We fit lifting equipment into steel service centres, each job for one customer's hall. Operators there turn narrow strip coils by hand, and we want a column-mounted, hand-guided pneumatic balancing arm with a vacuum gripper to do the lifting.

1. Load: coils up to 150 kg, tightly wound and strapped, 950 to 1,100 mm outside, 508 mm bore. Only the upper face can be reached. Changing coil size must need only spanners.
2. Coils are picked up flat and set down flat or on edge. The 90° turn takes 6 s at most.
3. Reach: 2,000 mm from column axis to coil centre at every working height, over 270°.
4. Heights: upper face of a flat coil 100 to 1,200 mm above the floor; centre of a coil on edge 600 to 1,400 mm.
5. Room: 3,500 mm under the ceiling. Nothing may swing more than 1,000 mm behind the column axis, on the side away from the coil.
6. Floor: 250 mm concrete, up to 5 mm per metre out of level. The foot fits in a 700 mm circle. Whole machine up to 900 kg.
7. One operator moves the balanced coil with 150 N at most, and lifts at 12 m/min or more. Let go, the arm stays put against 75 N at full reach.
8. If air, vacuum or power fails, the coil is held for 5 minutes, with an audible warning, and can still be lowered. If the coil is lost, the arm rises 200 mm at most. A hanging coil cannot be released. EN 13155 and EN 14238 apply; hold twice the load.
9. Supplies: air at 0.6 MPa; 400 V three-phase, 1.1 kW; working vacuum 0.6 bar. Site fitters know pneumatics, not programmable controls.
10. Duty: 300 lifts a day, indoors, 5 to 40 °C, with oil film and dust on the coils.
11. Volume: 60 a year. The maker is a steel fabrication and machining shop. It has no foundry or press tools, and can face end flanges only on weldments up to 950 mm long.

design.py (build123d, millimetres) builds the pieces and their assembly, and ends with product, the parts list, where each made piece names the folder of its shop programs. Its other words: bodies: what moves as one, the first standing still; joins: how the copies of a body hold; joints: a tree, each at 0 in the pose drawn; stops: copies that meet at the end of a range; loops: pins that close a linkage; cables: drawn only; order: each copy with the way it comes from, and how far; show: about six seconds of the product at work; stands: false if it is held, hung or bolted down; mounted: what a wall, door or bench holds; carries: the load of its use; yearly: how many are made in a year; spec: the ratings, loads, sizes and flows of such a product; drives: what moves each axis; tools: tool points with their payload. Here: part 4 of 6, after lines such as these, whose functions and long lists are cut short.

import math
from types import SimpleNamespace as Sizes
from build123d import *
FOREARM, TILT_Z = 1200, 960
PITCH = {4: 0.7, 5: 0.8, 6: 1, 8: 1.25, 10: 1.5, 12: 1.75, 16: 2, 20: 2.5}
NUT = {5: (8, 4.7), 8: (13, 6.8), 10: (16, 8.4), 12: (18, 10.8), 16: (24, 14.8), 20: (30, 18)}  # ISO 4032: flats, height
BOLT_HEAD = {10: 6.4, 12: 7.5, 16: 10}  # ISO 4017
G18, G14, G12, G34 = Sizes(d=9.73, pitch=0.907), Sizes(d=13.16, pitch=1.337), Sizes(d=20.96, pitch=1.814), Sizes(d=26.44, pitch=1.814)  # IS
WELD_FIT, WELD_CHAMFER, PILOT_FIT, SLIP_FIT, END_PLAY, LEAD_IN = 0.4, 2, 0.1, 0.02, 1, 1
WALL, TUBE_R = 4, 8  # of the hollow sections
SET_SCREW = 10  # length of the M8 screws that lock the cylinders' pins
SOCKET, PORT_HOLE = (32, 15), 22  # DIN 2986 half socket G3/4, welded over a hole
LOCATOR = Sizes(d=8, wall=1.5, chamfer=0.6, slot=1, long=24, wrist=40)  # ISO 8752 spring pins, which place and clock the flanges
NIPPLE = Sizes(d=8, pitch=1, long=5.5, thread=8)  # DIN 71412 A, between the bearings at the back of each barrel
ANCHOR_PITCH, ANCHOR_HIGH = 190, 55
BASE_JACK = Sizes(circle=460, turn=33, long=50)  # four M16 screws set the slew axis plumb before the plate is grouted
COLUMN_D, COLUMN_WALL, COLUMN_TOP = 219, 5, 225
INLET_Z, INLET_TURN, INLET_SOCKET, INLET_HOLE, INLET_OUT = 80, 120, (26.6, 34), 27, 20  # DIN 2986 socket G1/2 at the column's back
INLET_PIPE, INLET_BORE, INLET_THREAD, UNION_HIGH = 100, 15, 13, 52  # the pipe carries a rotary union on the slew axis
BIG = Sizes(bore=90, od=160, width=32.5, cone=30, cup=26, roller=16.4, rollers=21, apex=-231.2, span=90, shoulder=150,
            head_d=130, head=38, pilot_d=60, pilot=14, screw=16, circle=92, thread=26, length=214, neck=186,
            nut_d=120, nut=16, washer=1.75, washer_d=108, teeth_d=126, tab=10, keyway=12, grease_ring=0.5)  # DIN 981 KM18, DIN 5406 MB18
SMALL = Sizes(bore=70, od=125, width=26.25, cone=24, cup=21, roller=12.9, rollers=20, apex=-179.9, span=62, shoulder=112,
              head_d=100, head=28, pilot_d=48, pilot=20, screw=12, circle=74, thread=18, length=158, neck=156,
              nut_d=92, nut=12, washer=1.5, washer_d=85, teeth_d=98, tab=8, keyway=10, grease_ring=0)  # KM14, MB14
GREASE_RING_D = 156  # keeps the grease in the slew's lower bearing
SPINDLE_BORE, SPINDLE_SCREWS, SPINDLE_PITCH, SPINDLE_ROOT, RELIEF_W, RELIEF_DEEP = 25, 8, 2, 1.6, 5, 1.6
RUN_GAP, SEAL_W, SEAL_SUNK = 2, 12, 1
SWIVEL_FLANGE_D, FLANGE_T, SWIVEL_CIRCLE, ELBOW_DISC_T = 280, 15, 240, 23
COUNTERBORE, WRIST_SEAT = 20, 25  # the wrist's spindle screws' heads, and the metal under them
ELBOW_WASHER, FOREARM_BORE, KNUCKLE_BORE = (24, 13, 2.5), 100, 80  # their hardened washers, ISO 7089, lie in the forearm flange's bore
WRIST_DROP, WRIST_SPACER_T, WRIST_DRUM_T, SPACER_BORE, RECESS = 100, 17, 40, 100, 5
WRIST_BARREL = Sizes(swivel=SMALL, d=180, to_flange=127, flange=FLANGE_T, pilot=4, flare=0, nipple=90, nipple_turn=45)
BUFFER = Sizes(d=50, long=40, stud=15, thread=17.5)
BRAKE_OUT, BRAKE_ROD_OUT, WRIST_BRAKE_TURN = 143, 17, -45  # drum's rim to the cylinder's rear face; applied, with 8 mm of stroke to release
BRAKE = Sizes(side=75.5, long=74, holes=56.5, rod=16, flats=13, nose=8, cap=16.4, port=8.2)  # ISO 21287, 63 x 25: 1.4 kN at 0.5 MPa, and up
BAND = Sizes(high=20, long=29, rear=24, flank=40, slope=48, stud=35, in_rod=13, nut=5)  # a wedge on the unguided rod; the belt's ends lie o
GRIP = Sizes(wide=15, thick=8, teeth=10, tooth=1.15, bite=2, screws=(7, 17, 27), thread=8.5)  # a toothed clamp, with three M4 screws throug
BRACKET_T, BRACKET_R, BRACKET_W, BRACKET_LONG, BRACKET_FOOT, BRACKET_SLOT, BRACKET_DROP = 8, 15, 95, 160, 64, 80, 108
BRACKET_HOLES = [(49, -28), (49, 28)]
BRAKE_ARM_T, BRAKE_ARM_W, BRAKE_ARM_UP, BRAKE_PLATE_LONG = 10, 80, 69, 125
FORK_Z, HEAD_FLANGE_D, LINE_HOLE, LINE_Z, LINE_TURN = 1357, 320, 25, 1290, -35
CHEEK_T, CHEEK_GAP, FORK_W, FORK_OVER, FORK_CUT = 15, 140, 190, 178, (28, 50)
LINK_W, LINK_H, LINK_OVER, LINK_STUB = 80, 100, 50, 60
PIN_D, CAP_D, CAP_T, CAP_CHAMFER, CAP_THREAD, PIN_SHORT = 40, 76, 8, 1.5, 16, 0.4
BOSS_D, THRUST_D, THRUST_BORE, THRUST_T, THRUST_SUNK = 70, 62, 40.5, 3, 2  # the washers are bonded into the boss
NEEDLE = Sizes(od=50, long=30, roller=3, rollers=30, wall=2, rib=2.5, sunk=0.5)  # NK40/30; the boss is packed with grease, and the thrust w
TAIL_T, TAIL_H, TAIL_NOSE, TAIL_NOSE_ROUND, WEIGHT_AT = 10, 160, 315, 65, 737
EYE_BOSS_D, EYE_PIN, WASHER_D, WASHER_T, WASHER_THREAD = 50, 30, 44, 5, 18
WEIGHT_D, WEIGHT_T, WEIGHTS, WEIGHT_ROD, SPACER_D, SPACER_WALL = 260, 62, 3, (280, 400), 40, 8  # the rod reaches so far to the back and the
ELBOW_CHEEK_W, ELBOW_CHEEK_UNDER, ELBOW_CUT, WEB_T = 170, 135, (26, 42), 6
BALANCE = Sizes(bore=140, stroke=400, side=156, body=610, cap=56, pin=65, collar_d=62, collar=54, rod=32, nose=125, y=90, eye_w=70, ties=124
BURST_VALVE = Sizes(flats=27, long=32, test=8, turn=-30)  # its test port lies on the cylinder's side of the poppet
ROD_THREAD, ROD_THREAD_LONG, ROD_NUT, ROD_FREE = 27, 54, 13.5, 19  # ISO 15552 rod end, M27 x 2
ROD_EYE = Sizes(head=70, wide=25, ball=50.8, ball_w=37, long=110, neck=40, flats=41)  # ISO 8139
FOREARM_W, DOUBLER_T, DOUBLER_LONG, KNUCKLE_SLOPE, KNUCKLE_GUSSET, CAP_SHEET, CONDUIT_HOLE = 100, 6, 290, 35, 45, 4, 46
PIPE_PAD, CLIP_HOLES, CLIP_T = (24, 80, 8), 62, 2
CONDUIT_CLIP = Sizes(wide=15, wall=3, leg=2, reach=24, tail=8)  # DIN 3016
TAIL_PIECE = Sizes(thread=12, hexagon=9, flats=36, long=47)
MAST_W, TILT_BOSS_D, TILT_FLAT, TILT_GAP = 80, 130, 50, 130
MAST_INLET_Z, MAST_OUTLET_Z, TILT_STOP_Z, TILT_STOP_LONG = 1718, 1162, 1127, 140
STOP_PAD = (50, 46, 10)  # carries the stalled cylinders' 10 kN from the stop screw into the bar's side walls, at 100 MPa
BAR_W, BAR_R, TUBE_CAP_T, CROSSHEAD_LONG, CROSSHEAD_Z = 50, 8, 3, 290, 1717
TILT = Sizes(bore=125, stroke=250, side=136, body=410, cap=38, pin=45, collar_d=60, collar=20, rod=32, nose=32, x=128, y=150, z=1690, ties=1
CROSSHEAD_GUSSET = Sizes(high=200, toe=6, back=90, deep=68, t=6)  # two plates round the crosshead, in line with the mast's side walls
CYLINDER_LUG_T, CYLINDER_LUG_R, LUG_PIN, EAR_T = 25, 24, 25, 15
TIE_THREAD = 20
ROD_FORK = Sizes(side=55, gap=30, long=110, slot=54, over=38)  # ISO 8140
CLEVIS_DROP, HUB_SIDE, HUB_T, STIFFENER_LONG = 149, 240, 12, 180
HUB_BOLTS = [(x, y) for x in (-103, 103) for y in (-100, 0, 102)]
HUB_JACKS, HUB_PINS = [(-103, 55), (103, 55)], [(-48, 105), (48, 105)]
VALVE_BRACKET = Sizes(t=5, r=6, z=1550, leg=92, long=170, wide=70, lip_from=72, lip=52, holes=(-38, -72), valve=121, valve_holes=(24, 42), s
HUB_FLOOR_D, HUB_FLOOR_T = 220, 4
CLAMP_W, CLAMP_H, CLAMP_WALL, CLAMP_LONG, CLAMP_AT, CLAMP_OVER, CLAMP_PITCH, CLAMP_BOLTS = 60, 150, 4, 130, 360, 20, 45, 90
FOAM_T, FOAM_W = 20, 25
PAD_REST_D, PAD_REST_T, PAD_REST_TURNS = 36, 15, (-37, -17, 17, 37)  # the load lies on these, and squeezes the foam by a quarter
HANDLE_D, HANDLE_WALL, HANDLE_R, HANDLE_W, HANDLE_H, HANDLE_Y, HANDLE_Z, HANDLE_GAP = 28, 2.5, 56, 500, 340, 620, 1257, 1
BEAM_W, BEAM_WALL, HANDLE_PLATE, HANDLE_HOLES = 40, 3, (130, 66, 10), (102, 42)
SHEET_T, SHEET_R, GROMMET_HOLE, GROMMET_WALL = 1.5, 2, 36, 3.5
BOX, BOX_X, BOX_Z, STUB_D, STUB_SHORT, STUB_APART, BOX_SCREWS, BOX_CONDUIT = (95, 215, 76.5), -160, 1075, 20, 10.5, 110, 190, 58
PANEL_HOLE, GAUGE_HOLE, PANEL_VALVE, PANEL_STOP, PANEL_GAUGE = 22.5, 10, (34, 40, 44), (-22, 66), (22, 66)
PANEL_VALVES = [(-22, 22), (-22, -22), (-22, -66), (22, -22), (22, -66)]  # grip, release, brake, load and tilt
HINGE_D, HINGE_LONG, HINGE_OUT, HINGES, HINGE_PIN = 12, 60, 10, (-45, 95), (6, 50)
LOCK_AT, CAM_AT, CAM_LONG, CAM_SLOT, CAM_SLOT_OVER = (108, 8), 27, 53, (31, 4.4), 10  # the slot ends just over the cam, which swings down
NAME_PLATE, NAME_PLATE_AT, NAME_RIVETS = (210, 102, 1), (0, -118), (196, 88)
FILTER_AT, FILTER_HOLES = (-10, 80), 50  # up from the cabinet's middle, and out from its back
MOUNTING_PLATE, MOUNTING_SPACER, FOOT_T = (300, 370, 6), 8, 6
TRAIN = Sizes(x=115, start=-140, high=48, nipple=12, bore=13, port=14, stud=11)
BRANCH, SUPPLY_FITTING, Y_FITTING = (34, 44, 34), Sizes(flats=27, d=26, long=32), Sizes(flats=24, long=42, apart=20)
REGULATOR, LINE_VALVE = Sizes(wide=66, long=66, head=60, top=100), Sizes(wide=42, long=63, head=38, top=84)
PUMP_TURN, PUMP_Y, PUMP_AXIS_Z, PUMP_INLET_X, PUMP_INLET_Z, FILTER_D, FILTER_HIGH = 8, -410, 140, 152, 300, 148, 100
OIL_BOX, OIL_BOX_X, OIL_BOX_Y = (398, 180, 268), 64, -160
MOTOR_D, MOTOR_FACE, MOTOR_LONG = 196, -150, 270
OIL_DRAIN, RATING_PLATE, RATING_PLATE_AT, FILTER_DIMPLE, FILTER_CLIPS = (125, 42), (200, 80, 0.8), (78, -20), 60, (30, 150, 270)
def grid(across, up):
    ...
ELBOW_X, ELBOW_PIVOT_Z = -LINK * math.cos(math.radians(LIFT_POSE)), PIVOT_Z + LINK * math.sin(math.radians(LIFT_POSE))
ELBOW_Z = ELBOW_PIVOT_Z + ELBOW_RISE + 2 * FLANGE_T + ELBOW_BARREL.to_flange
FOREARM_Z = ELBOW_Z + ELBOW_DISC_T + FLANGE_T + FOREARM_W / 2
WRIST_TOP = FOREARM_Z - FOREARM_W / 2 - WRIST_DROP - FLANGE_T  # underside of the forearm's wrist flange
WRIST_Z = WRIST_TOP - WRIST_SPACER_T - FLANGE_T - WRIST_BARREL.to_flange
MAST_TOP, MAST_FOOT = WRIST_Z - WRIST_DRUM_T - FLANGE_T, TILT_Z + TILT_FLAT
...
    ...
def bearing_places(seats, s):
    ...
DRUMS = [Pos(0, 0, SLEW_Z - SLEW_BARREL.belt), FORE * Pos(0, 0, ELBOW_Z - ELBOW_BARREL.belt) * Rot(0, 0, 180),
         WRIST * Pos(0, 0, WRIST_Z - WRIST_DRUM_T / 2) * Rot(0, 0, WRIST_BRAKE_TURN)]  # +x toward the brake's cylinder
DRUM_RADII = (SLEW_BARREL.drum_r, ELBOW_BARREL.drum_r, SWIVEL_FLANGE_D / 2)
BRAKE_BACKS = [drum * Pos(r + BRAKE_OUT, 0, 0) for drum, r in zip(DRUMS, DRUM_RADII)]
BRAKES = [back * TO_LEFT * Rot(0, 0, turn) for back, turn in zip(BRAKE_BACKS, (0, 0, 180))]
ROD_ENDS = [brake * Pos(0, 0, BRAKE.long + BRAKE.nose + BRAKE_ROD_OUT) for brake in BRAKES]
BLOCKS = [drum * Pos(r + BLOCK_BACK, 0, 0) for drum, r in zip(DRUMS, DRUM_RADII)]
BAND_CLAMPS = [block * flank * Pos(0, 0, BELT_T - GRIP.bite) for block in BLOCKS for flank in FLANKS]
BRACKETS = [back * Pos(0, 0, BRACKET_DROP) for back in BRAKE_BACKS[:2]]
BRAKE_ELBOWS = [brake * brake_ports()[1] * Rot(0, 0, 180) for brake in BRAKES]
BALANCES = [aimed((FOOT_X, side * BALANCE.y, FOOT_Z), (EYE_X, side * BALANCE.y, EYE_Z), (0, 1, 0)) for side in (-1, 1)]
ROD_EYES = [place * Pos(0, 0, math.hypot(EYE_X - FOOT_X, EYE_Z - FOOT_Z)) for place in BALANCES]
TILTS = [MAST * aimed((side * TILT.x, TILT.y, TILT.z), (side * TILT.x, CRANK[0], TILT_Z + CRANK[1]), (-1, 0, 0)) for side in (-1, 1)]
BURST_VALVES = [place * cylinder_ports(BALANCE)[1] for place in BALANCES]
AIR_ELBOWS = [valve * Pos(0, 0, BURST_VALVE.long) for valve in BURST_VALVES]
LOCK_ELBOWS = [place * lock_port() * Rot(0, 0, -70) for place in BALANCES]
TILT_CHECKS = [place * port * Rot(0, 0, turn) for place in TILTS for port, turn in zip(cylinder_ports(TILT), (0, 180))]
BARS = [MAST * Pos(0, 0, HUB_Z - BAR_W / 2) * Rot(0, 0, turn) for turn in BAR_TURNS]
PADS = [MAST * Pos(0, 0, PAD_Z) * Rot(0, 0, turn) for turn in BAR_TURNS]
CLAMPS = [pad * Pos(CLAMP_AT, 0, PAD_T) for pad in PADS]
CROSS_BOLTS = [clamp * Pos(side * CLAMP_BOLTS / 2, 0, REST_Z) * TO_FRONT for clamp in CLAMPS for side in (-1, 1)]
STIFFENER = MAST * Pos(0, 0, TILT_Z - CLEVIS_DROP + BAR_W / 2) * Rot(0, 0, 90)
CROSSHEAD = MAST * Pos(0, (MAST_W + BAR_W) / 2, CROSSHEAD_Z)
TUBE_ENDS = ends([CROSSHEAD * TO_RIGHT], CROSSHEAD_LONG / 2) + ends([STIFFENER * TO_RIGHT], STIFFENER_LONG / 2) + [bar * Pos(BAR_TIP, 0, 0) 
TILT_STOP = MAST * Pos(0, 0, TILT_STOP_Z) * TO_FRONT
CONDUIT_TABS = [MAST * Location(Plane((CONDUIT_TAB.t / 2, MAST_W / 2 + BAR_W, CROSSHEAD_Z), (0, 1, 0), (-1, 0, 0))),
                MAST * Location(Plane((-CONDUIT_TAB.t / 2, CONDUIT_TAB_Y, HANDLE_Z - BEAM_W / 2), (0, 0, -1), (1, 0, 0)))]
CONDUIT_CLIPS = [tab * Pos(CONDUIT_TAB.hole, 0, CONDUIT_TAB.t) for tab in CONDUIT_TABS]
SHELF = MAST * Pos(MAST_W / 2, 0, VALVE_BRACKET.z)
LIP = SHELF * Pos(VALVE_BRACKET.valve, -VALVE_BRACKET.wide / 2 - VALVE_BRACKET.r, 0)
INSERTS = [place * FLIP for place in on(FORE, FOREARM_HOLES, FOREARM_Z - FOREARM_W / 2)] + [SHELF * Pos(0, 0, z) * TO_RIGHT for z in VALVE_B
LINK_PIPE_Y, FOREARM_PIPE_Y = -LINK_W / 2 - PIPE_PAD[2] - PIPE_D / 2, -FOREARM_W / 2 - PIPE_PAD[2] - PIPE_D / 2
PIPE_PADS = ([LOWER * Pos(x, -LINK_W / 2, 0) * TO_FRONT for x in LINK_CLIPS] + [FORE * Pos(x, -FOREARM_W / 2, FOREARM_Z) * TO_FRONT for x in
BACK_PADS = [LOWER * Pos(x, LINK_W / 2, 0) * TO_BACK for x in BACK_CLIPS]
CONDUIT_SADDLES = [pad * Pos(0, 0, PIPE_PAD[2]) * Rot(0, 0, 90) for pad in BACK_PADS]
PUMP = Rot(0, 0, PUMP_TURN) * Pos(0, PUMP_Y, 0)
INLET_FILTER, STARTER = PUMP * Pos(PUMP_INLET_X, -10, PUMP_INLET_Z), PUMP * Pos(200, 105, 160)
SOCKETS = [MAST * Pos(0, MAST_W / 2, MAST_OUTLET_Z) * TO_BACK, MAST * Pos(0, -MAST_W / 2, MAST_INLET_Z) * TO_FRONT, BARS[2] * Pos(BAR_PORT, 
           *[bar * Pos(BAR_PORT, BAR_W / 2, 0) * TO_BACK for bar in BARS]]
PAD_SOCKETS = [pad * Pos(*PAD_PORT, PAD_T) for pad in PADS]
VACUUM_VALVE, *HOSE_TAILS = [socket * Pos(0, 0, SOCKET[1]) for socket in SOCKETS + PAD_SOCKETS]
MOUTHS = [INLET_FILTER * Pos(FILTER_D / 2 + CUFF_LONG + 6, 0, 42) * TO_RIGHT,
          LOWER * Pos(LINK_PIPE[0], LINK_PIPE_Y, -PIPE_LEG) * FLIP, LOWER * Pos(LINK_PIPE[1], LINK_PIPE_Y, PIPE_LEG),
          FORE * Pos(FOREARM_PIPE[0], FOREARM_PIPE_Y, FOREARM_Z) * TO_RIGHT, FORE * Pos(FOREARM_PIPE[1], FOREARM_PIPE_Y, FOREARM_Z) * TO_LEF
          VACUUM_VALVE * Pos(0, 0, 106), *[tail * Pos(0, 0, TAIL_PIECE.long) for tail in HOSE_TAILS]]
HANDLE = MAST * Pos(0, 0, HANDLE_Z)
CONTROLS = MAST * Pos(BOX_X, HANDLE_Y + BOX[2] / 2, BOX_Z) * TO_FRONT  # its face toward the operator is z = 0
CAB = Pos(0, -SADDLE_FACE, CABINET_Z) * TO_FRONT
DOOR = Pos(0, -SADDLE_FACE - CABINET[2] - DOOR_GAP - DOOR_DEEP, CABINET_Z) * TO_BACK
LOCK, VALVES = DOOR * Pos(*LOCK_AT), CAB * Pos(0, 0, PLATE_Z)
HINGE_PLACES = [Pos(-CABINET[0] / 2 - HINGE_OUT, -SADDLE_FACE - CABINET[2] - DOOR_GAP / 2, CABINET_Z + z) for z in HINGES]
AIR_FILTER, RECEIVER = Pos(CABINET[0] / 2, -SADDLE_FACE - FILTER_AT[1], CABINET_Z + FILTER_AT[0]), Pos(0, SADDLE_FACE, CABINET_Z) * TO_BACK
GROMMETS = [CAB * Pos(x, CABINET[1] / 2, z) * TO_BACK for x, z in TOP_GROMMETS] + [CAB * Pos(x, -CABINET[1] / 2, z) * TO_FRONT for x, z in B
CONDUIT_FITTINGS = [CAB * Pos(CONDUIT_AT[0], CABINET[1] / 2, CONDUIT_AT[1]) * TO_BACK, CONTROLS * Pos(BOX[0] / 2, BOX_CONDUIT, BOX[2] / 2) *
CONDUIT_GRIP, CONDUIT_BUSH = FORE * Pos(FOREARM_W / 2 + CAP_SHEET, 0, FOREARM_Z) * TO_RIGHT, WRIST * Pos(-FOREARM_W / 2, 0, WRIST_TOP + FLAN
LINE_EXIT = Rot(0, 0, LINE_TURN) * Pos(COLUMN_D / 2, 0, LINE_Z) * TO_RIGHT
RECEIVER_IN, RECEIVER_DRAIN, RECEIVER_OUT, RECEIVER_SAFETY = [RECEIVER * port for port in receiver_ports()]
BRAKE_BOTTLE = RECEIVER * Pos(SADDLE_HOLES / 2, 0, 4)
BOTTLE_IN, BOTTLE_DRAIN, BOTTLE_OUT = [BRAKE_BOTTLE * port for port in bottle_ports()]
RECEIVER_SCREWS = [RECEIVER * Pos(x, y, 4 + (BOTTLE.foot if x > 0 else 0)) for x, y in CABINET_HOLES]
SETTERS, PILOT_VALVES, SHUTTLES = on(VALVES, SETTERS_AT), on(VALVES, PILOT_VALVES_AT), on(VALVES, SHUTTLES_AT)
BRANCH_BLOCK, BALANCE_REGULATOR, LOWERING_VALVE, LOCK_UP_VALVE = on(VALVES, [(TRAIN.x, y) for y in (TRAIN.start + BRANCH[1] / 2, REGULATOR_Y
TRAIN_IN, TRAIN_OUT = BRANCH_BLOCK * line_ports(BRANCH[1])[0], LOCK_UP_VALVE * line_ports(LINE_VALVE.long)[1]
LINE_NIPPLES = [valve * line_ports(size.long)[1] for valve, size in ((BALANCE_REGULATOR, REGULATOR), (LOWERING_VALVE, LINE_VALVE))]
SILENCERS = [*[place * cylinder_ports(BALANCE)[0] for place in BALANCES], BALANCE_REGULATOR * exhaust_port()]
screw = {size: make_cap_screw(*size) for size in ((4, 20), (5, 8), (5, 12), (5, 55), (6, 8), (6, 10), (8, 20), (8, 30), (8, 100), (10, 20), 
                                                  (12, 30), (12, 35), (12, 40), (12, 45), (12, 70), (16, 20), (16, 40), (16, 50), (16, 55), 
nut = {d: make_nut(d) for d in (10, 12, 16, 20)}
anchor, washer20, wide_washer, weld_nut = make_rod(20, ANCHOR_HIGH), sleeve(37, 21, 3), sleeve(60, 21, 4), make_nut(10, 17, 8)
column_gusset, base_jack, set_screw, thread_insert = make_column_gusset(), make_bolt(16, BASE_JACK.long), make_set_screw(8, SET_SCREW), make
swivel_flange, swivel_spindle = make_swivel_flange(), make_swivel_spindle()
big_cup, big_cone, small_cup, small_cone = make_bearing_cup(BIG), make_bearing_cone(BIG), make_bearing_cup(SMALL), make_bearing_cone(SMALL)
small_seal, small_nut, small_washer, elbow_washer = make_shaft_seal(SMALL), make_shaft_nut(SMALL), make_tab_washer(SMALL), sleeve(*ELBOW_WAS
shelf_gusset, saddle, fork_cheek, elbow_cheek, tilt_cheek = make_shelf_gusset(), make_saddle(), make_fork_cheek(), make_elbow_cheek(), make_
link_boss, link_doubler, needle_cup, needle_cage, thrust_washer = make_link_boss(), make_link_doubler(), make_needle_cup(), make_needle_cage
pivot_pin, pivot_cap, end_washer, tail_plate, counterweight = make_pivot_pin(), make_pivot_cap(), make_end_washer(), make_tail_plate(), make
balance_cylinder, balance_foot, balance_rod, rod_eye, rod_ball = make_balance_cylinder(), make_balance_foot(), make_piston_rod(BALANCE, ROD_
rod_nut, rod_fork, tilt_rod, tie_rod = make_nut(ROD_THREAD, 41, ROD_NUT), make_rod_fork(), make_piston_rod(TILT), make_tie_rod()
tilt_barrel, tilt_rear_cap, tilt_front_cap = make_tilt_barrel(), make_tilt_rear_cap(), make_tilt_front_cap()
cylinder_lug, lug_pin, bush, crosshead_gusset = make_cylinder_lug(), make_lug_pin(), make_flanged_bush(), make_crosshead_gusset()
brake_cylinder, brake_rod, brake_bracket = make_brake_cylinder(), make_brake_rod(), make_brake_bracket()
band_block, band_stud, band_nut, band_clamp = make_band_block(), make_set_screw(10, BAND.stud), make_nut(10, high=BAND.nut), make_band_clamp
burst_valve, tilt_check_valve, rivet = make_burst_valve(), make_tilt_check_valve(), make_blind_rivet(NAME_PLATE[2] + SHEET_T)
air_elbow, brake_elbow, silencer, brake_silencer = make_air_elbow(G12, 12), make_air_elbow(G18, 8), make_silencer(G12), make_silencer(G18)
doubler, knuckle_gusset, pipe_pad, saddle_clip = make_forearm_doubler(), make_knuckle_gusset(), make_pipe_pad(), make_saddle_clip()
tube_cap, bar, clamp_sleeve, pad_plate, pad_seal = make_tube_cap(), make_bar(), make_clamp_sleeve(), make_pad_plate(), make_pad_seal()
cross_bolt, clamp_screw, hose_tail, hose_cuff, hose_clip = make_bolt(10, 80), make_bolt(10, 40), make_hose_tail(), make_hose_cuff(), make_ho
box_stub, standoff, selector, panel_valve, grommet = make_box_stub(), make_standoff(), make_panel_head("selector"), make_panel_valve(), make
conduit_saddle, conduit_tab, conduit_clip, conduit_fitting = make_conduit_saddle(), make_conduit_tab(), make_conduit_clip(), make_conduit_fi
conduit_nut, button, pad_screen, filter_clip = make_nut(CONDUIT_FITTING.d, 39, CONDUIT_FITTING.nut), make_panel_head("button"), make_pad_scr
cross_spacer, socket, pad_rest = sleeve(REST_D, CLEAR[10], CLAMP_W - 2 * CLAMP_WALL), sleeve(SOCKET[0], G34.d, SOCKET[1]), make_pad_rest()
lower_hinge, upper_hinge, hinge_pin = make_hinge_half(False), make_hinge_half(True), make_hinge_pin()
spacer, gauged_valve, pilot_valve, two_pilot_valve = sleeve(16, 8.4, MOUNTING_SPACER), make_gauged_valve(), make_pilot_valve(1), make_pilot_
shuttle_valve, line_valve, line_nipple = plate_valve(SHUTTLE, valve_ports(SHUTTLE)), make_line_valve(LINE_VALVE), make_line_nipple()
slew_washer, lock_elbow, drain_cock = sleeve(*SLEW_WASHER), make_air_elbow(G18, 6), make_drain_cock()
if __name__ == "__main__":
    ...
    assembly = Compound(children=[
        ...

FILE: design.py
        *[place * needle_cage for place in ends(PIVOTS, BOSS_LONG / 2 - THRUST_SUNK - NEEDLE.sunk - NEEDLE.long / 2)],  # Needle bearing cage
        *[place * thrust_washer for place in ends(PIVOTS, BOSS_LONG / 2 - THRUST_SUNK)],  # Thrust washer
        *[place * pivot_pin for place in PIVOTS],  # Pivot pin
        *[place * pivot_cap for place in CAPS],  # Pivot cap
        *[place * Pos(0, 0, CAP_T) * screw[12, 20] for place in CAPS],  # Cap screw, thread lock
        *[place * counterweight for k in range(WEIGHTS) for place in ends([WEIGHT_AXIS], LINK_W / 2 + TAIL_T + k * WEIGHT_T)],  # Counterweight
        WEIGHT_AXIS * Pos(0, 0, WEIGHT_ROD[1]) * make_rod(20, sum(WEIGHT_ROD)),  # Weight rod-1
        *[place * washer20 for place in ends([WEIGHT_AXIS], WEIGHT_FACE)],  # Weight washer
        *[place * nut[20] for place in ends([WEIGHT_AXIS], WEIGHT_FACE + 3)],  # Weight nut
        *[WEIGHT_AXIS * Pos(0, 0, WEIGHT_ROD[1] - z) * nut[20] for z in (2 * NUT[20][1] + 7, NUT[20][1] + 3)],  # Keeper nut
        WEIGHT_AXIS * Pos(0, 0, WEIGHT_ROD[1] - NUT[20][1] - 7) * wide_washer,  # Keeper washer-1

        FOOT_AXIS * make_foot_pin(),  # Foot pin-1
        EYE_AXIS * make_eye_pin(),  # Eye pin-1
        *[place * set_screw for place in SET_SCREWS],  # Set screw, thread lock
        *[place * end_washer for place in PIN_ENDS],  # End washer
        *[place * Pos(0, 0, WASHER_T) * screw[10, 20] for place in PIN_ENDS],  # End screw, thread lock
        *[place * balance_cylinder for place in BALANCES],  # Balance cylinder
        *[place * balance_foot for place in BALANCES],  # Balance cylinder foot
        *[place * FLIP * screw[12, 30] for cylinder in BALANCES for place in on(cylinder, grid(BALANCE.ties, BALANCE.ties), BALANCE.pin - BALANCE.foot)],  # Foot screw
        *[place * Pos(0, 0, BALANCE_OUT) * balance_rod for place in BALANCES],  # Balance piston rod
        *[place * rod_eye for place in ROD_EYES],  # Rod eye
        *[place * rod_ball for place in ROD_EYES],  # Rod eye ball
        *[place * Pos(0, 0, -ROD_EYE.long - ROD_NUT) * rod_nut for place in ROD_EYES],  # Rod nut
        *[place * Pos(0, 0, TILT_SPAN - ROD_FORK.long - ROD_NUT) * rod_nut for place in TILTS],  # Rod nut
        *[place * burst_valve for place in BURST_VALVES],  # Burst valve
        *[place * air_elbow for place in AIR_ELBOWS],  # Air elbow
        *[place * lock_elbow for place in LOCK_ELBOWS],  # Rod lock elbow
        *[place * silencer for place in SILENCERS],  # Silencer

        *[ELBOW * Pos(0, y, ELBOW_PIVOT_Z) * TO_FRONT * elbow_cheek for y in (-CHEEK_GAP / 2, CHEEK_GAP / 2 + CHEEK_T)],  # Elbow cheek
        ELBOW * Pos(-ELBOW_CHEEK_W / 2, 0, ELBOW_FOOT - FLANGE_T) * ACROSS * make_elbow_web(),  # Elbow web-1
        ELBOW * Pos(0, 0, ELBOW_FOOT - FLANGE_T) * make_elbow_flange(),  # Elbow flange-1
        BARRELS[1] * make_elbow_barrel(),  # Elbow barrel-1
        DRUMS[1] * make_elbow_drum(),  # Elbow drum-1
        BARRELS[2] * make_wrist_barrel(),  # Wrist barrel-1
        *[place * swivel_flange for place in (ELBOW * Pos(0, 0, ELBOW_FOOT), WRIST * Pos(0, 0, WRIST_TOP - WRIST_SPACER_T) * Rot(0, 0, 120) * FLIP)],  # Swivel flange
        *[place * screw[12, 45] for place in on(ELBOW, SWIVEL_BOLTS, ELBOW_FOOT + FLANGE_T)],  # Elbow screw
        *[place * FLIP * nut[12] for place in on(ELBOW, SWIVEL_BOLTS, ELBOW_FOOT - FLANGE_T)],  # Elbow nut
        *[place * small_cup for place in bearing_places(SMALL_SEATS, SMALL)],  # Swivel bearing outer ring
        *[place * small_cone for place in bearing_places(SMALL_SEATS, SMALL)],  # Swivel bearing inner ring
        *[seat * Pos(0, 0, -RUN_GAP - SEAL_SUNK) * FLIP * small_seal for seat in SMALL_SEATS],  # Swivel seal
        *[seat * swivel_spindle for seat in SMALL_SEATS],  # Swivel spindle
        *[seat * under_washer(SMALL) * small_washer for seat in SMALL_SEATS],  # Swivel tab washer
        *[seat * under_washer(SMALL) * Pos(0, 0, -SMALL.nut) * small_nut for seat in SMALL_SEATS],  # Swivel shaft nut
        SMALL_SEATS[0] * make_elbow_disc(),  # Elbow disc-1
        *[place * elbow_washer for place in on(SMALL_SEATS[0], SMALL_SCREWS, ELBOW_DISC_T)],  # Elbow spindle washer
        *[place * screw[12, 40] for place in on(SMALL_SEATS[0], SMALL_SCREWS, ELBOW_DISC_T + ELBOW_WASHER[2])],  # Elbow spindle screw, thread lock
        MAST * Pos(0, 0, WRIST_Z) * make_wrist_drum(),  # Wrist drum-1
        *[place * screw[12, 40] for place in on(SMALL_SEATS[1], SMALL_SCREWS, WRIST_SEAT)],  # Wrist spindle screw
        WRIST * Pos(0, 0, WRIST_TOP - WRIST_SPACER_T) * make_wrist_spacer(),  # Wrist spacer-1

        FORE * Pos(0, 0, FOREARM_Z) * make_forearm_tube(),  # Forearm tube-1
        *[place * thread_insert for place in INSERTS],  # Thread insert
        FORE * Pos(0, 0, ELBOW_Z + ELBOW_DISC_T) * make_forearm_flange(),  # Forearm flange-1
        WRIST * Pos(0, 0, WRIST_TOP) * make_knuckle_flange(),  # Knuckle flange-1
        *[FORE * Pos(FOREARM_W / 2, y, FOREARM_Z - FOREARM_W / 2) * TO_FRONT * doubler for y in (-FOREARM_W / 2, FOREARM_W / 2 + DOUBLER_T)],  # Forearm doubler
        FORE * Pos(FOREARM_W / 2, 0, FOREARM_Z) * ACROSS * make_forearm_cap(),  # Forearm cap-1
        WRIST * Pos(0, 0, WRIST_TOP + FLANGE_T) * make_knuckle_tube(),  # Knuckle tube-1
        WRIST * Pos(0, 0, WRIST_TOP + FLANGE_T + KNUCKLE_HIGH) * Rot(0, -KNUCKLE_SLOPE, 0) * make_knuckle_cap(),  # Knuckle cap-1
        *[WRIST * Pos(FOREARM_W / 2, y, FOREARM_Z - FOREARM_W / 2) * TO_BACK * knuckle_gusset for y in (TUBE_R - FOREARM_W / 2, FOREARM_W / 2 - TUBE_R - DOUBLER_T)],  # Knuckle gusset
        *[place * FLIP * screw[12, 35] for place in on(FORE, FOREARM_BOLTS, ELBOW_Z)],  # Forearm screw
        *[place * FLIP * screw[12, 45] for place in on(WRIST, SWIVEL_BOLTS, WRIST_Z + WRIST_BARREL.to_flange)],  # Wrist screw
        *[place * screw[10, 35] for place in on(FORE, FOREARM_JACKS, ELBOW_Z + ELBOW_DISC_T + 35) + on(WRIST, KNUCKLE_JACKS, WRIST_TOP + 35)],  # Levelling screw, thread lock
        *[place * FLIP * screw[10, 35] for place in on(MAST, MAST_JACKS, MAST_TOP + FLANGE_T - 35)],  # Levelling screw, thread lock
        *[place * screw[10, 35] for place in on(MAST, HUB_JACKS, HUB_Z + HUB_T + 35)],  # Levelling screw, thread lock

        *[place * brake_bracket for place in BRACKETS],  # Brake bracket
        *[place * FLIP * screw[8, 20] for bracket in BRACKETS for place in on(bracket, BRACKET_HOLES, -BRACKET_T)],  # Bracket screw, thread lock
        DRUMS[2] * Pos(0, 0, BRAKE_ARM_UP) * make_brake_arm(),  # Brake arm-1
        BRAKE_BACKS[2] * ACROSS * make_brake_plate(),  # Brake plate-1
        *[place * brake_cylinder for place in BRAKES],  # Brake cylinder
        *[place * Pos(0, 0, BRAKE_ROD_OUT) * brake_rod for place in BRAKES],  # Brake piston rod
        *[place * FLIP * screw[8, 20] for brake, t in zip(BRAKES, (BRACKET_T, BRACKET_T, BRAKE_ARM_T)) for place in on(brake, BRAKE_HOLES, -t)],  # Brake screw, thread lock
        *[place * Pos(0, 0, BAND.stud - BAND.in_rod) * band_stud for place in ROD_ENDS],  # Band stud, thread lock
        *[place * band_nut for place in ROD_ENDS],  # Band nut
        *[place * Pos(0, 0, -BAND.high / 2) * band_block for place in BLOCKS],  # Band block
        *[place * Pos(0, GRIP.wide / 2, 0) * TO_FRONT * band_clamp for place in BAND_CLAMPS],  # Band clamp
        *[place * Pos(x, 0, GRIP.thick) * screw[4, 20] for place in BAND_CLAMPS for x in GRIP.screws],  # Band screw, thread lock
        DRUMS[0] * make_brake_belt(DRUM_RADII[0]),  # Slew brake belt-1
        DRUMS[1] * make_brake_belt(DRUM_RADII[1]),  # Elbow brake belt-1
        DRUMS[2] * make_brake_belt(DRUM_RADII[2]),  # Wrist brake belt-1
        *[place * brake_elbow for place in BRAKE_ELBOWS],  # Brake air elbow

        *[place * brake_ports()[0] * brake_silencer for place in BRAKES],  # Brake silencer

        MAST * Pos(0, 0, MAST_TOP) * make_mast_flange(),  # Mast flange-1
        MAST * Pos(0, 0, MAST_FOOT) * make_mast_tube(),  # Mast tube-1
        TILT_STOP * Pos(0, 0, MAST_W / 2) * make_stop_insert(),  # Stop insert-1
        MAST * Pos(-TILT_BOSS_LONG / 2, 0, TILT_Z) * ACROSS * make_tilt_boss(),  # Tilt boss-1
        CROSSHEAD * make_crosshead(),  # Crosshead-1
        *[MAST * Pos(x, MAST_W / 2, CROSSHEAD_Z) * ACROSS * crosshead_gusset for x in (TUBE_R - MAST_W / 2 - CROSSHEAD_GUSSET.t, MAST_W / 2 - TUBE_R)],  # Crosshead gusset
        *[MAST * Pos(side * TILT.x - CYLINDER_LUG_T / 2, TILT.y, TILT.z) * ACROSS * cylinder_lug for side in (-1, 1)],  # Cylinder lug
        *[place * tube_cap for place in TUBE_ENDS],  # Tube cap
        *[place * FLIP * screw[12, 70] for place in on(MAST, MAST_BOLTS, MAST_TOP)],  # Mast screw
        *[place * nut[12] for place in on(MAST, MAST_BOLTS, WRIST_Z)],  # Mast nut
        *[place * bush for place in ends([TILT_AXIS], TILT_BOSS_LONG / 2)],  # Tilt bush
        TILT_AXIS * make_tilt_pin(),  # Tilt pin-1
        TILT_STOP * Pos(0, 0, TILT_Z - HUB_Z - STOP_PAD[2] - BOLT_HEAD[16]) * make_bolt(16, TILT_STOP_LONG),  # Tilt stop screw-1
        TILT_STOP * Pos(0, 0, MAST_W / 2) * nut[16],  # Tilt stop nut-1
        *[place * lug_pin for place in LUG_AXES],  # Lug pin
        *[place * tilt_barrel for place in TILTS],  # Tilt cylinder
        *[place * tilt_rear_cap for place in TILTS],  # Tilt cylinder rear cap
        *[place * tilt_front_cap for place in TILTS],  # Tilt cylinder front cap
        *[place * tie_rod for tilt in TILTS for place in on(tilt, grid(TILT.ties, TILT.ties), TILT.pin + TILT.cap - TIE_THREAD)],  # Tilt cylinder tie rod
        *[place * tilt_rod for place in TILTS],  # Tilt piston rod
        *[place * tilt_check_valve for place in TILT_CHECKS],  # Tilt check valve
        *[place * Pos(0, 0, TILT_SPAN) * rod_fork for place in TILTS],  # Rod fork
        CRANK_AXIS * make_crank_shaft(),  # Crank shaft-1

        *[MAST * Pos(x, 0, TILT_Z) * ACROSS * tilt_cheek for x in (-TILT_GAP / 2 - CHEEK_T, TILT_GAP / 2)],  # Tilt cheek
        MAST * Pos(0, 0, HUB_Z + HUB_T) * make_clevis_plate(),  # Clevis plate-1
        STIFFENER * make_clevis_stiffener(),  # Clevis stiffener-1
        MAST * Pos(0, 0, HUB_Z) * make_hub_plate(),  # Hub plate-1
        *[place * bar for place in BARS[:2]],  # Bar
        BARS[2] * make_feed_bar(),  # Feed bar-1
        BARS[0] * Pos(TILT_STOP_Z - TILT_Z, 0, BAR_W / 2) * make_stop_pad(),  # Stop pad-1
        MAST * Pos(0, 0, HUB_Z - BAR_W - HUB_FLOOR_T) * make_hub_floor(),  # Hub floor-1
        *[place * screw[12, 25] for place in on(MAST, HUB_BOLTS, HUB_Z + 2 * HUB_T)],  # Hub screw
        *[place * clamp_sleeve for place in CLAMPS],  # Clamp sleeve
        *[place * Pos(0, 0, CLAMP_W / 2) * cross_bolt for place in CROSS_BOLTS],  # Cross bolt
        *[place * Pos(0, 0, -CLAMP_W / 2) * FLIP * nut[10] for place in CROSS_BOLTS],  # Cross bolt nut
        *[place * Pos(0, 0, CLAMP_WALL - CLAMP_W / 2) * cross_spacer for place in CROSS_BOLTS],  # Cross spacer
        *[place * Pos(x, 0, CLAMP_H - CLAMP_OVER + 40) * clamp_screw for place in CLAMPS for x in CLAMP_SCREWS],  # Clamp screw
        *[place * Pos(x, 0, CLAMP_H) * weld_nut for place in CLAMPS for x in CLAMP_SCREWS],  # Weld nut
        *[place * pad_plate for place in PADS],  # Pad plate
        *[place * Pos(0, 0, -FOAM_T) * pad_seal for place in PADS],  # Pad seal
        *[place * pad_rest for pad in PADS for place in on(pad, PAD_RESTS, -PAD_REST_T)],  # Pad rest
        *[place * Pos(x, 0, CLAMP_WALL) * screw[6, 10] for place in CLAMPS for x in PAD_SCREWS],  # Pad screw, thread lock

        LOWER * Pos(0, LINK_PIPE_Y, 0) * make_link_pipe(),  # Link pipe-1
        MOUTHS[4] * FLIP * make_forearm_pipe(),  # Forearm pipe-1
        *[place * pipe_pad for place in PIPE_PADS + BACK_PADS],  # Pipe pad
        *[place * Pos(0, 0, PIPE_PAD[2]) * saddle_clip for place in PIPE_PADS],  # Saddle clip
        *[place * Pos(0, side * CLIP_HOLES / 2, PIPE_PAD[2] + CLIP_T) * screw[6, 8] for place in PIPE_PADS + BACK_PADS for side in (-1, 1)],  # Clip screw, thread lock
        *[place * socket for place in SOCKETS],  # Half socket
        *[place * socket for place in PAD_SOCKETS],  # Pad socket
        *[place * pad_screen for place in PAD_SOCKETS],  # Pad screen
        *[place * hose_tail for place in HOSE_TAILS[1:]],  # Hose tail
        HOSE_TAILS[0] * hose_tail,  # Check valve-1
        VACUUM_VALVE * make_vacuum_valve(),  # Vacuum valve-1
        *[place * hose_cuff for place in MOUTHS],  # Hose cuff
        *[place * hose_clip for place in MOUTHS],  # Hose clip
        PUMP * make_vacuum_pump(),  # Vacuum pump-1
        PUMP * Pos(MOTOR_FACE, 0, PUMP_AXIS_Z) * make_pump_motor(),  # Pump motor-1
        INLET_FILTER * make_inlet_filter(),  # Pump inlet filter-1
        *[INLET_FILTER * Rot(0, 0, turn) * filter_clip for turn in FILTER_CLIPS],  # Pump filter clip
        PUMP * Pos(OIL_BOX_X, OIL_BOX_Y, OIL_BOX[2]) * Pos(*RATING_PLATE_AT) * make_rating_plate(),  # Pump rating plate-1
        STARTER * make_pump_starter(),  # Pump starter-1

        SHELF * make_valve_bracket(),  # Valve bracket-1
        *[SHELF * Pos(VALVE_BRACKET.t, 0, z) * TO_RIGHT * screw[8, 20] for z in VALVE_BRACKET.holes],  # Valve bracket screw, thread lock
        SHELF * Pos(VALVE_BRACKET.sensor, 0, 0) * make_vacuum_sensor(),  # Vacuum sensing valve-1
        SHELF * Pos(VALVE_BRACKET.sensor, 0, -VALVE_BRACKET.t) * FLIP * screw[8, 20],  # Sensing valve screw, thread lock-1
        LIP * Pos(0, 0, 8) * make_tilt_valve(),  # Tilt valve-1
        *[LIP * Pos(0, -VALVE_BRACKET.t, z) * TO_FRONT * screw[5, 12] for z in VALVE_BRACKET.valve_holes],  # Tilt valve screw
        HANDLE * Pos(0, -MAST_W / 2, 0) * TO_FRONT * make_handle_front_plate(),  # Handle front plate-1
        HANDLE * Pos(0, MAST_W / 2, 0) * TO_BACK * make_handle_back_plate(),  # Handle back plate-1
        *[place * screw[8, 100] for place in on(HANDLE * TO_FRONT, grid(*HANDLE_HOLES), MAST_W / 2 + HANDLE_PLATE[2])],  # Handle screw
        HANDLE * Pos(0, MAST_W / 2 + HANDLE_PLATE[2], 0) * TO_BACK * make_handle_beam(),  # Handle beam-1
        HANDLE * Pos(0, HANDLE_Y, 0) * make_handle_loop(),  # Handle loop-1
        *[CONTROLS * Pos(-BOX[0] / 2, side * STUB_APART / 2, BOX[2] / 2) * TO_LEFT * box_stub for side in (-1, 1)],  # Box stub
        CONTROLS * make_control_box(),  # Control box-1
        CONTROLS * Pos(0, 0, BOX[2]) * make_box_lid(),  # Box lid-1
        *[CONTROLS * Pos(0, side * BOX_SCREWS / 2, SHEET_T) * standoff for side in (-1, 1)],  # Box standoff
        *[CONTROLS * Pos(0, side * BOX_SCREWS / 2, z) * turn * screw[5, 12] for z, turn in ((0, FLIP), (BOX[2] + SHEET_T, Pos())) for side in (-1, 1)],  # Box screw
        CONTROLS * Pos(*PANEL_VALVES[0]) * FLIP * button,  # Grip button-1
        CONTROLS * Pos(*PANEL_VALVES[1]) * FLIP * button,  # Release button-1
        CONTROLS * Pos(*PANEL_VALVES[2]) * FLIP * selector,  # Brake selector-1
        CONTROLS * Pos(*PANEL_VALVES[3]) * FLIP * selector,  # Load selector-1
        CONTROLS * Pos(*PANEL_VALVES[4]) * FLIP * selector,  # Tilt selector-1
        CONTROLS * Pos(*PANEL_STOP) * FLIP * make_panel_head("mushroom"),  # Emergency stop button-1
        *[place * panel_valve for place in on(CONTROLS, PANEL_VALVES[:3], SHEET_T)],  # Panel valve
        CONTROLS * Pos(*PANEL_VALVES[3], SHEET_T) * panel_valve,  # Load panel valve-1
        CONTROLS * Pos(*PANEL_VALVES[4], SHEET_T) * panel_valve,  # Tilt panel valve-1
        CONTROLS * Pos(*PANEL_STOP, SHEET_T) * panel_valve,  # Stop valve-1
        CONTROLS * Pos(*PANEL_GAUGE) * FLIP * make_gauge(),  # Vacuum gauge-1
        CONTROLS * Pos(*PANEL_GAUGE, SHEET_T) * make_nut(G18.d, 14, 3.5),  # Gauge nut-1

        CAB * make_cabinet(),  # Cabinet-1
        DOOR * make_cabinet_door(),  # Cabinet door-1
        DOOR * Pos(*NAME_PLATE_AT, -NAME_PLATE[2]) * make_name_plate(),  # Name plate-1
        *[place * FLIP * rivet for place in on(DOOR, DOOR_RIVETS, -NAME_PLATE[2])],  # Name plate rivet
        *[place * lower_hinge for place in HINGE_PLACES],  # Hinge pin half
        *[place * upper_hinge for place in HINGE_PLACES],  # Hinge eye half
        *[place * Pos(0, 0, HINGE_LONG / 2 + PILOT_FIT) * hinge_pin for place in HINGE_PLACES],  # Hinge pin
        LOCK * make_lock_housing(),  # Lock housing-1
        LOCK * Pos(0, 0, SHEET_T) * make_nut(22, 27, 4),  # Lock nut-1
        LOCK * make_lock_plug(),  # Lock plug-1
        LOCK * Pos(0, 0, CAM_AT) * make_lock_cam(),  # Lock cam-1
        LOCK * Pos(0, 0, CAM_AT + 3) * screw[5, 8],  # Lock screw-1
        *[place * spacer for place in on(CAB, CABINET_HOLES, SHEET_T)],  # Mounting spacer
        CAB * Pos(0, 0, SHEET_T + MOUNTING_SPACER) * make_mounting_plate(),  # Mounting plate-1
        *[place * screw[8, 30] for place in on(VALVES, CABINET_HOLES)],  # Cabinet screw
        TRAIN_IN * make_supply_fitting(),  # Supply fitting-1
        BRANCH_BLOCK * make_branch_block(),  # Branch block-1
        BALANCE_REGULATOR * make_balance_regulator(),  # Balance regulator-1
        LOWERING_VALVE * line_valve,  # Lowering valve-1
        LOCK_UP_VALVE * line_valve,  # Lock-up valve-1
        *[place * line_nipple for place in LINE_NIPPLES],  # Line nipple
        TRAIN_OUT * make_y_fitting(),  # Y fitting-1
        *[place * screw[5, 55] for place in on(VALVES, TRAIN_SCREWS, TRAIN.high)],  # Train screw
        *[place * gauged_valve for place in SETTERS[:2]],  # Setting regulator
        SETTERS[2] * gauged_valve,  # Brake regulator-1
        SETTERS[3] * gauged_valve,  # Vent valve-1
        PILOT_VALVES[0] * pilot_valve,  # Brake valve-1
        PILOT_VALVES[1] * two_pilot_valve,  # Load memory valve-1
        PILOT_VALVES[2] * pilot_valve,  # Alarm valve-1
        PILOT_VALVES[3] * make_warning_valve(),  # Warning valve-1
        PILOT_VALVES[3] * whistle_port() * make_whistle(),  # Whistle-1
        PILOT_VALVES[4] * pilot_valve,  # Rod lock valve-1
        PILOT_VALVES[5] * pilot_valve,  # Set-down valve-1
        PILOT_VALVES[6] * pilot_valve,  # Take-up valve-1
        PILOT_VALVES[7] * two_pilot_valve,  # Load selector valve-1
        *[place * shuttle_valve for place in SHUTTLES[:4]],  # Shuttle valve
        SHUTTLES[4] * shuttle_valve,  # Parking valve-1
        SHUTTLES[5] * shuttle_valve,  # Supply valve-1
        *[place * screw[5, 12] for place in on(VALVES, VALVE_SCREWS, FOOT_T)],  # Valve screw
        *[place * grommet for place in GROMMETS],  # Grommet
        CONDUIT_GRIP * make_conduit_grip(),  # Conduit grip-1
        CONDUIT_BUSH * make_grommet(CONDUIT_HOLE, WALL),  # Conduit bush-1
        *[place * conduit_fitting for place in CONDUIT_FITTINGS],  # Conduit fitting
        *[place * Pos(0, 0, -SHEET_T) * FLIP * conduit_nut for place in CONDUIT_FITTINGS],  # Conduit nut
        *[place * conduit_tab for place in CONDUIT_TABS],  # Conduit tab
        *[place * conduit_saddle for place in CONDUIT_SADDLES],  # Conduit saddle
        *[place * conduit_clip for place in CONDUIT_CLIPS],  # Conduit clip
        *[place * Pos(0, 0, CONDUIT_CLIP.leg) * screw[6, 10] for place in CONDUIT_CLIPS],  # Conduit clip screw, thread lock
        LINE_EXIT * make_grommet(LINE_HOLE, COLUMN_WALL + 1.1),  # Supply grommet-1
        AIR_FILTER * make_air_filter(),  # Air filter-1
        *[AIR_FILTER * Pos(-SHEET_T, 0, side * FILTER_HOLES / 2) * TO_LEFT * screw[5, 8] for side in (-1, 1)],  # Air filter screw
        RECEIVER * make_receiver(),  # Air receiver-1
        BRAKE_BOTTLE * make_bottle(),  # Brake bottle-1
        *[place * drain_cock for place in (RECEIVER_DRAIN, BOTTLE_DRAIN)],  # Drain cock
        RECEIVER_SAFETY * make_safety_valve(),  # Safety valve-1
        *[place * screw[8, 20] for place in RECEIVER_SCREWS],  # Receiver screw, thread lock
    ])


# ================================================================ pieces
S235, S355, DC01 = "mild steel S235", "structural steel S355", "steel DC01"
YELLOW, GREY, BLACK, ZINC, BLACKENED = "#ddb61e paint", "#a3a6a6 paint", "#1c1c1e paint", "zinc steel", "blackened steel"


def made(material, finish, *names):
    return {name: {"folder": name.lower().replace(" ", "_"), "material": material, "finish": finish} for name in names}


def standard(size, *names, finish=ZINC):
    return {name: {"bought": size, "finish": finish} for name in names}


def unit(what, material, finish, grams, *threads, **more):
    return {"bought": what, "material": material, "finish": finish, "grams": grams, **({"threads": list(threads)} if threads else {}), **more}


def at(place, x=0, y=0, z=0):
    return [round(c, 3) for c in (place * Pos(x, y, z)).position]


def way(place, x=0, y=0, z=0):
    return [round(c, 6) for c in ((place * Pos(x, y, z)).position - place.position).normalized()]


def thread(male, size, depth, place=Pos()):
    """Runs down from the place; size is a metric coarse diameter, or has a diameter and a pitch."""
    d, pitch = (size.d, size.pitch) if isinstance(size, Sizes) else (size, PITCH[size])
    return {"male": male, "d": d, "pitch": pitch, "from": at(place), "to": at(place, z=-depth)}


def stud(*how):
    return thread(True, *how)


def port(*how):
    return thread(False, *how)


M27, M22 = Sizes(d=ROD_THREAD, pitch=2), Sizes(d=22, pitch=1.5)
BIG_BEARING, SMALL_BEARING = "taper roller bearing 30218, 90 x 160 x 32.5", "taper roller bearing 30214, 70 x 125 x 26.25"
NEEDLE_BEARING, BEARING_STEEL = "needle bearing NK40/30 with machined ring, 40 x 50 x 30, greased", "bearing steel 100Cr6"
BALANCE_CYLINDER = f"low-friction air cylinder {BALANCE.bore} x {BALANCE.stroke} with rod extension and spring-applied one-way rod lock, 7.5 kN, cushioned, 10 bar"
TILT_CYLINDER = f"tie-rod air cylinder {TILT.bore} x {TILT.stroke} with rear clevis, cushioned, 10 bar"
BRAKE_CYLINDER, ROD_END = "single-acting compact air cylinder 63 x 25, pulling, inside thread M10", "female rod end M27 x 2, bore 30, 88 kN"
VANE_PUMP = "rotary vane vacuum pump 40 m3/h, with motor 400 V 1.1 kW, inlet filter and starter with motor circuit breaker"
LINE_THREADS = [port(G12, TRAIN.port, place) for place in line_ports(LINE_VALVE.long)]
HINGE, CAM_LOCK = "weld-on hinge 12 x 60 with a driven pin", "quarter-turn cabinet lock 22 mm with cam"

pieces = {
    **made(S235, YELLOW, "Base plate", "Column gusset", "Shelf gusset", "Saddle", "Weight spacer", "Forearm cap", "Knuckle cap", "Knuckle gusset", "Tube cap",
           "Brake arm", "Brake plate", "Link pipe", "Forearm pipe", "Pipe pad", "Valve bracket", "Handle beam", "Handle loop", "Box stub", "Thread insert", "Stop insert"),
    **made(S355, YELLOW, "Column tube", "Column flange", "Slew barrel", "Slew drum", "Slew flange", "Stop lug", "Head plate", "Head tube", "Head flange", "Shelf rib", "Foot boss",
           "Fork flange", "Fork cheek", "Fork back", "Upper link tube", "Lower link tube", "Tail plate", "Eye boss", "Link boss", "Elbow cheek", "Elbow web",
           "Elbow flange", "Elbow barrel", "Elbow drum", "Wrist barrel", "Swivel flange", "Forearm tube", "Forearm flange", "Forearm doubler", "Knuckle tube", "Mast flange",
           "Mast tube", "Tilt boss", "Crosshead", "Cylinder lug", "Tilt cheek", "Clevis plate", "Clevis stiffener", "Hub plate", "Bar", "Feed bar", "Hub floor",
           "Head ring", "Brake bracket", "Handle front plate", "Handle back plate", "Knuckle flange", "Crosshead gusset", "Slew lug", "Elbow lug", "Slew striker", "Elbow striker"),
    **made(DC01, YELLOW, "Control box", "Box lid", "Cabinet", "Cabinet door"),
    **made("cast iron", GREY, "Counterweight"),
    **made(S235, ZINC, "Pivot cap", "End washer", "Clamp sleeve", "Band block", "Band clamp"),
    **made(S235, BLACKENED, "Pad plate"),
    **made("aluminium 7075-T6", "aluminium", "Elbow disc", "Wrist drum"),
    **made("aluminium 6061-T6", "aluminium", "Wrist spacer"),
    **made("alloy steel 42CrMo4", BLACKENED, "Slew disc"),
    **made("alloy steel 42CrMo4", "ground steel", "Slew spindle", "Swivel spindle", "Foot pin", "Eye pin", "Lug pin", "Crank shaft"),
    **made("steel C45", "ground steel", "Pivot pin", "Tilt pin"),
    **made("phosphor bronze", "bronze", "Thrust washer"),
    **made("foam", "black foam", "Pad seal"),
    **made("rubber NBR", "black rubber", "Pad rest"),
    **made("aluminium 5052-H32", "aluminium", "Name plate", "Mounting plate"),
    **made(S355, YELLOW, "Stop pad", "Conduit tab", "Link doubler"),

    **standard("ISO4762 M4x20", "Band screw, thread lock"),
    **standard("ISO4762 M5x8", "Lock screw", "Air filter screw"),
    **standard("ISO4762 M5x12", "Tilt valve screw", "Box screw", "Valve screw"),
    **standard("ISO4762 M5x55", "Train screw"),
    **standard("ISO4762 M6x8", "Clip screw, thread lock"),
    **standard("ISO4762 M6x10", "Pad screw, thread lock", "Conduit clip screw, thread lock"),
    **standard("ISO4762 M8x20", "Bracket screw, thread lock", "Brake screw, thread lock", "Sensing valve screw, thread lock", "Receiver screw, thread lock",
               "Valve bracket screw, thread lock"),
    **standard("ISO4762 M8x30", "Cabinet screw"),
    **standard("ISO4762 M8x100", "Handle screw"),
    **standard("ISO4762 M10x20", "End screw, thread lock"),
    **standard("ISO4762 M10x35", "Levelling screw, thread lock"),
    **standard("ISO4762 M12x20", "Cap screw, thread lock"),
    **standard("ISO4762 M12x25", "Hub screw"),
    **standard("ISO4762 M12x30", "Foot screw"),
    **standard("ISO4762 M12x35", "Forearm screw"),
    **standard("ISO4762 M12x40", "Wrist spindle screw"),
    **standard("ISO4762 M12x40 12.9", "Elbow spindle screw, thread lock", finish=BLACKENED),
    **standard("ISO4762 M12x45", "Elbow screw", "Wrist screw"),
    **standard("ISO4762 M12x70", "Mast screw"),
    **standard("ISO4762 M16x20", "Stop screw, thread lock"),
    **standard("ISO4762 M16x40", "Column screw"),
    **standard("ISO4762 M16x50 12.9", "Slew spindle screw, thread lock", finish=BLACKENED),
    **standard("ISO4762 M16x55", "Head screw"),
    **standard("ISO4762 M16x60", "Fork screw"),
    **standard("ISO4017 M10x40", "Clamp screw"),
    **standard("ISO4017 M10x80", "Cross bolt"),
    **standard(f"ISO4017 M16x{TILT_STOP_LONG}", "Tilt stop screw"),
    **standard(f"ISO4017 M16x{BASE_JACK.long}", "Base jack screw"),
    **standard("ISO4035 M10", "Band nut"),
    **standard("ISO4032 M10", "Cross bolt nut"),
    **standard("ISO4032 M12", "Elbow nut", "Mast nut"),
    **standard("ISO4032 M16", "Head nut", "Fork nut", "Base jack nut", "Tilt stop nut"),
    **standard("ISO4032 M20", "Anchor nut", "Weight nut", "Keeper nut"),
    **standard("ISO7089 M12", "Elbow spindle washer"),
    **standard("ISO7089 M16", "Slew spindle washer"),
    **standard("ISO7089 M20", "Anchor washer", "Weight washer"),
    **standard(f"ROD M20x{ANCHOR_HIGH}", "Anchor stud"),  # bonded 170 deep in the concrete; only what stands over the floor is drawn
    **standard(f"ROD M20x{sum(WEIGHT_ROD)}", "Weight rod"),
    **standard(f"ISO4026 M8x{SET_SCREW}", "Set screw, thread lock"),
    **standard(f"ISO4026 M10x{BAND.stud}", "Band stud, thread lock"),
    **{name: unit(f"slotted spring pin ISO 8752 {LOCATOR.d} x {long}, heavy duty", "spring steel", BLACKENED, round(0.23 * long, 1))
       for name, long in (("Locating pin", LOCATOR.long), ("Wrist locating pin", LOCATOR.wrist))},
    "Name plate rivet": unit("blind rivet 3.2 x 6, dome, aluminium, grip 1.5 to 3.5", "aluminium", "aluminium", 0.3, set=True),
    "Keeper washer": unit("large washer ISO 7093 M20", "steel", ZINC, 78),
    "Mounting spacer": unit("spacer sleeve 16 x 8.4 x 8", "steel", ZINC, 9),
    "Cross spacer": unit("spacer sleeve 20 x 11 x 52", "steel", ZINC, 89),
    "Box standoff": unit("hexagon standoff M5 x 75", "steel", ZINC, 29, port(5, 14, Pos(0, 0, BOX[2] - SHEET_T)), port(5, 14, FLIP)),
    "Weld nut": unit("hexagon weld nut DIN 929 M10, plain", S235, ZINC, 9, port(10, 8, FLIP)),
    "Rod nut": unit("piston rod nut M27 x 2", "steel", ZINC, 94, port(M27, ROD_NUT, FLIP)),
    "Gauge nut": unit("panel nut G1/8", "brass", "brass", 3, port(G18, 3.5, FLIP)),

    "Slew bearing outer ring": unit(BIG_BEARING, BEARING_STEEL, "ground steel", 825),
    "Slew bearing inner ring": unit(BIG_BEARING, BEARING_STEEL, "ground steel", 1675),
    "Swivel bearing outer ring": unit(SMALL_BEARING, BEARING_STEEL, "ground steel", 412),
    "Swivel bearing inner ring": unit(SMALL_BEARING, BEARING_STEEL, "ground steel", 838),
    "Needle bearing cup": unit(NEEDLE_BEARING, BEARING_STEEL, "ground steel", 83),
    "Needle bearing cage": unit(NEEDLE_BEARING, BEARING_STEEL, "bright steel", 42),
    "Tilt bush": unit("flanged composite bush 40 x 44 x 26, PTFE on bronze", "steel-backed bronze", "bronze", 62),
    "Slew seal": unit("rotary shaft seal 130 x 160 x 12, type A, nbr", "rubber NBR", "black rubber", 160),
    "Swivel seal": unit("rotary shaft seal 100 x 125 x 12, type A, nbr", "rubber NBR", "black rubber", 105),

    "Slew shaft nut": unit("slotted shaft nut DIN 981 KM18, M90 x 2", "steel", ZINC, 580, port(Sizes(d=BIG.bore, pitch=SPINDLE_PITCH), BIG.nut, FLIP)),
    "Swivel shaft nut": unit("slotted shaft nut DIN 981 KM14, M70 x 2", "steel", ZINC, 245, port(Sizes(d=SMALL.bore, pitch=SPINDLE_PITCH), SMALL.nut, FLIP)),
    "Slew tab washer": unit("tab washer DIN 5406 MB18", "steel", "bright steel", 61),
    "Swivel tab washer": unit("tab washer DIN 5406 MB14", "steel", "bright steel", 32),
    "Grease ring": unit(f"grease retaining ring {BIG.bore} x {GREASE_RING_D} x {BIG.grease_ring}", "steel", ZINC, 50),
    "Grease nipple": unit("straight cone-head grease nipple M8 x 1", "steel", ZINC, 4.4, stud(NIPPLE, NIPPLE.long)),
    "Stop buffer": unit(f"polyurethane buffer {BUFFER.d} x {BUFFER.long} with stud M10, 100 J, 16 kN", "polyurethane rubber", "black rubber", 130, stud(10, BUFFER.stud)),
    "Slew brake belt": unit("open V-belt A, 13 x 8, aramid cord, cut to 835", "rubber", "black rubber", 88),
    "Elbow brake belt": unit("open V-belt A, 13 x 8, aramid cord, cut to 715", "rubber", "black rubber", 75),
    "Wrist brake belt": unit("open V-belt A, 13 x 8, aramid cord, cut to 895", "rubber", "black rubber", 95),

    "Balance cylinder": unit(BALANCE_CYLINDER, "aluminium", "aluminium", 12300, *[port(G12, 14, place) for place in cylinder_ports(BALANCE)], port(G18, 7.5, lock_port()),
                             *[port(12, TIE_THREAD, Pos(x, y, BALANCE.pin) * FLIP) for x, y in grid(BALANCE.ties, BALANCE.ties)]),
    "Balance cylinder foot": unit(f"rear eye mount for a {BALANCE.bore} mm cylinder", "ductile iron", BLACK, 3600),
    "Balance piston rod": unit(BALANCE_CYLINDER, "hard-chromed steel", "chrome", 4700,
                               stud(M27, ROD_THREAD_LONG, Pos(0, 0, BALANCE.pin + BALANCE.body + BALANCE.nose) * FLIP)),
    "Rod eye": unit(ROD_END, "steel", ZINC, 853, port(M27, 51, Pos(0, 0, -ROD_EYE.long) * FLIP)),
    "Rod eye ball": unit(ROD_END, BEARING_STEEL, "chrome", 278),
    "Tilt cylinder": unit(TILT_CYLINDER, "aluminium", "aluminium", 1500),
    "Tilt cylinder rear cap": unit(TILT_CYLINDER, "aluminium", BLACK, 3300, port(G12, 14, cylinder_ports(TILT)[0]),
                                   *[port(12, TIE_THREAD, Pos(x, y, TILT.pin + TILT.cap)) for x, y in grid(TILT.ties, TILT.ties)]),
    "Tilt cylinder front cap": unit(TILT_CYLINDER, "aluminium", BLACK, 1900, port(G12, 14, cylinder_ports(TILT)[1]),
                                    *[port(12, TIE_THREAD, Pos(x, y, TILT.pin + TILT.body - TILT.cap) * FLIP) for x, y in grid(TILT.ties, TILT.ties)]),
    "Tilt cylinder tie rod": unit(TILT_CYLINDER, "steel", ZINC, 330, stud(12, TILT.body - 2 * TILT.cap + 2 * TIE_THREAD, FLIP)),
    "Tilt piston rod": unit(TILT_CYLINDER, "hard-chromed steel", "chrome", 3700, stud(M27, ROD_THREAD_LONG, Pos(0, 0, TILT.pin + TILT.body + TILT.nose) * FLIP)),
    "Rod fork": unit("rod clevis M27 x 2, ISO 8140", "steel", BLACKENED, 1500, port(M27, ROD_FORK.long - ROD_FORK.slot, Pos(0, 0, -ROD_FORK.long) * FLIP)),
    "Brake cylinder": unit(BRAKE_CYLINDER, "aluminium", "aluminium", 807, *[port(8, 16, Pos(x, y) * FLIP) for x, y in BRAKE_HOLES],
                           *[port(G18, 7.5, place) for place in brake_ports()]),
    "Brake piston rod": unit(BRAKE_CYLINDER, "stainless steel", "stainless steel", 98, port(10, 16, Pos(0, 0, BRAKE.long + BRAKE.nose))),

    "Inlet socket": unit("weld-in socket G1/2, DIN 2986", S235, YELLOW, 65, port(G12, INLET_SOCKET[1], FLIP)),
    **{name: unit("weld-on half socket G3/4, DIN 2986", S235, finish, 34, port(G34, SOCKET[1], FLIP)) for name, finish in (("Half socket", YELLOW), ("Pad socket", BLACKENED))},
    "Air inlet": unit("quick-coupling plug G1/2", "steel", ZINC, 60, stud(G12, 14)),
    "Inlet pipe": unit(f"pipe nipple G1/2 x {INLET_PIPE}", "steel", ZINC, 125, stud(G12, INLET_THREAD + 4, Pos(0, 0, INLET_PIPE)), stud(G12, INLET_THREAD + 4, FLIP)),
    "Air union": unit("ball-bearing rotary elbow G1/2 inside, 16 mm tube, 10 bar", "brass", "nickel", 260, port(G12, INLET_THREAD + 2, union_port())),
    "Burst valve": unit("hose-burst valve G1/2, shuts at 800 l/min outward, with a 4 mm test port behind a 0.8 mm restrictor, 10 bar", "aluminium", "aluminium", 65,
                        stud(G12, 0.55 * G12.d), port(G12, 14, Pos(0, 0, BURST_VALVE.long))),
    "Tilt check valve": unit("piloted check valve with throttle and hand release, G1/2, 12 mm tube, 10 bar", "brass", "nickel", 130, stud(G12, 0.55 * G12.d)),
    "Air elbow": unit("push-in elbow G1/2, 12 mm tube, 10 bar", "brass", "nickel", 62, stud(G12, 0.55 * G12.d)),
    "Brake air elbow": unit("push-in elbow G1/8, 8 mm tube, 10 bar", "brass", "nickel", 14, stud(G18, 0.55 * G18.d)),
    "Rod lock elbow": unit("push-in elbow G1/8, 6 mm tube, 10 bar", "brass", "nickel", 11, stud(G18, 0.55 * G18.d)),
    "Supply fitting": unit("straight push-in fitting G1/2, 16 mm tube, 10 bar", "brass", "nickel", 70, stud(G12, TRAIN.stud)),
    "Branch block": unit("orientable branch block G1/2 with push-in ports, one 8 mm and three 6 mm, 10 bar", "aluminium", "aluminium", 130,
                         port(G12, TRAIN.port, line_ports(BRANCH[1])[0]), stud(G12, TRAIN.stud, line_ports(BRANCH[1])[1] * FLIP)),
    "Line nipple": unit("orientable double nipple G1/2 with 1 mm of end float, 10 bar", "brass", "nickel", 65, stud(G12, TRAIN.stud), stud(G12, TRAIN.stud, Pos(0, 0, TRAIN.nipple) * FLIP)),
    "Y fitting": unit("orientable push-in Y G1/2, two 12 mm tubes, 10 bar", "brass", "nickel", 80, stud(G12, TRAIN.stud)),
    "Silencer": unit("sintered silencer G1/2", "sintered bronze", "bronze", 45, stud(G12, 0.55 * G12.d)),
    "Brake silencer": unit("sintered silencer G1/8", "sintered bronze", "bronze", 7, stud(G18, 0.55 * G18.d)),
    "Hose tail": unit("hose tail G3/4 for 32 mm hose", "steel", ZINC, 220, stud(G34, TAIL_PIECE.thread)),
    "Check valve": unit("vacuum check valve G3/4 with tail for 32 mm hose and a 4 mm test port", "steel", ZINC, 230, stud(G34, TAIL_PIECE.thread)),
    "Pad screen": unit("filter screen 24 x 3 for a G3/4 port, 0.25 mm mesh", "stainless steel", "stainless steel", 4),
    "Hose cuff": unit("cuff of wire-reinforced suction hose 32 mm", "rubber", "black rubber", 22),
    "Hose clip": unit("worm-drive hose clip 32 to 50 mm", "stainless steel", "stainless steel", 22),
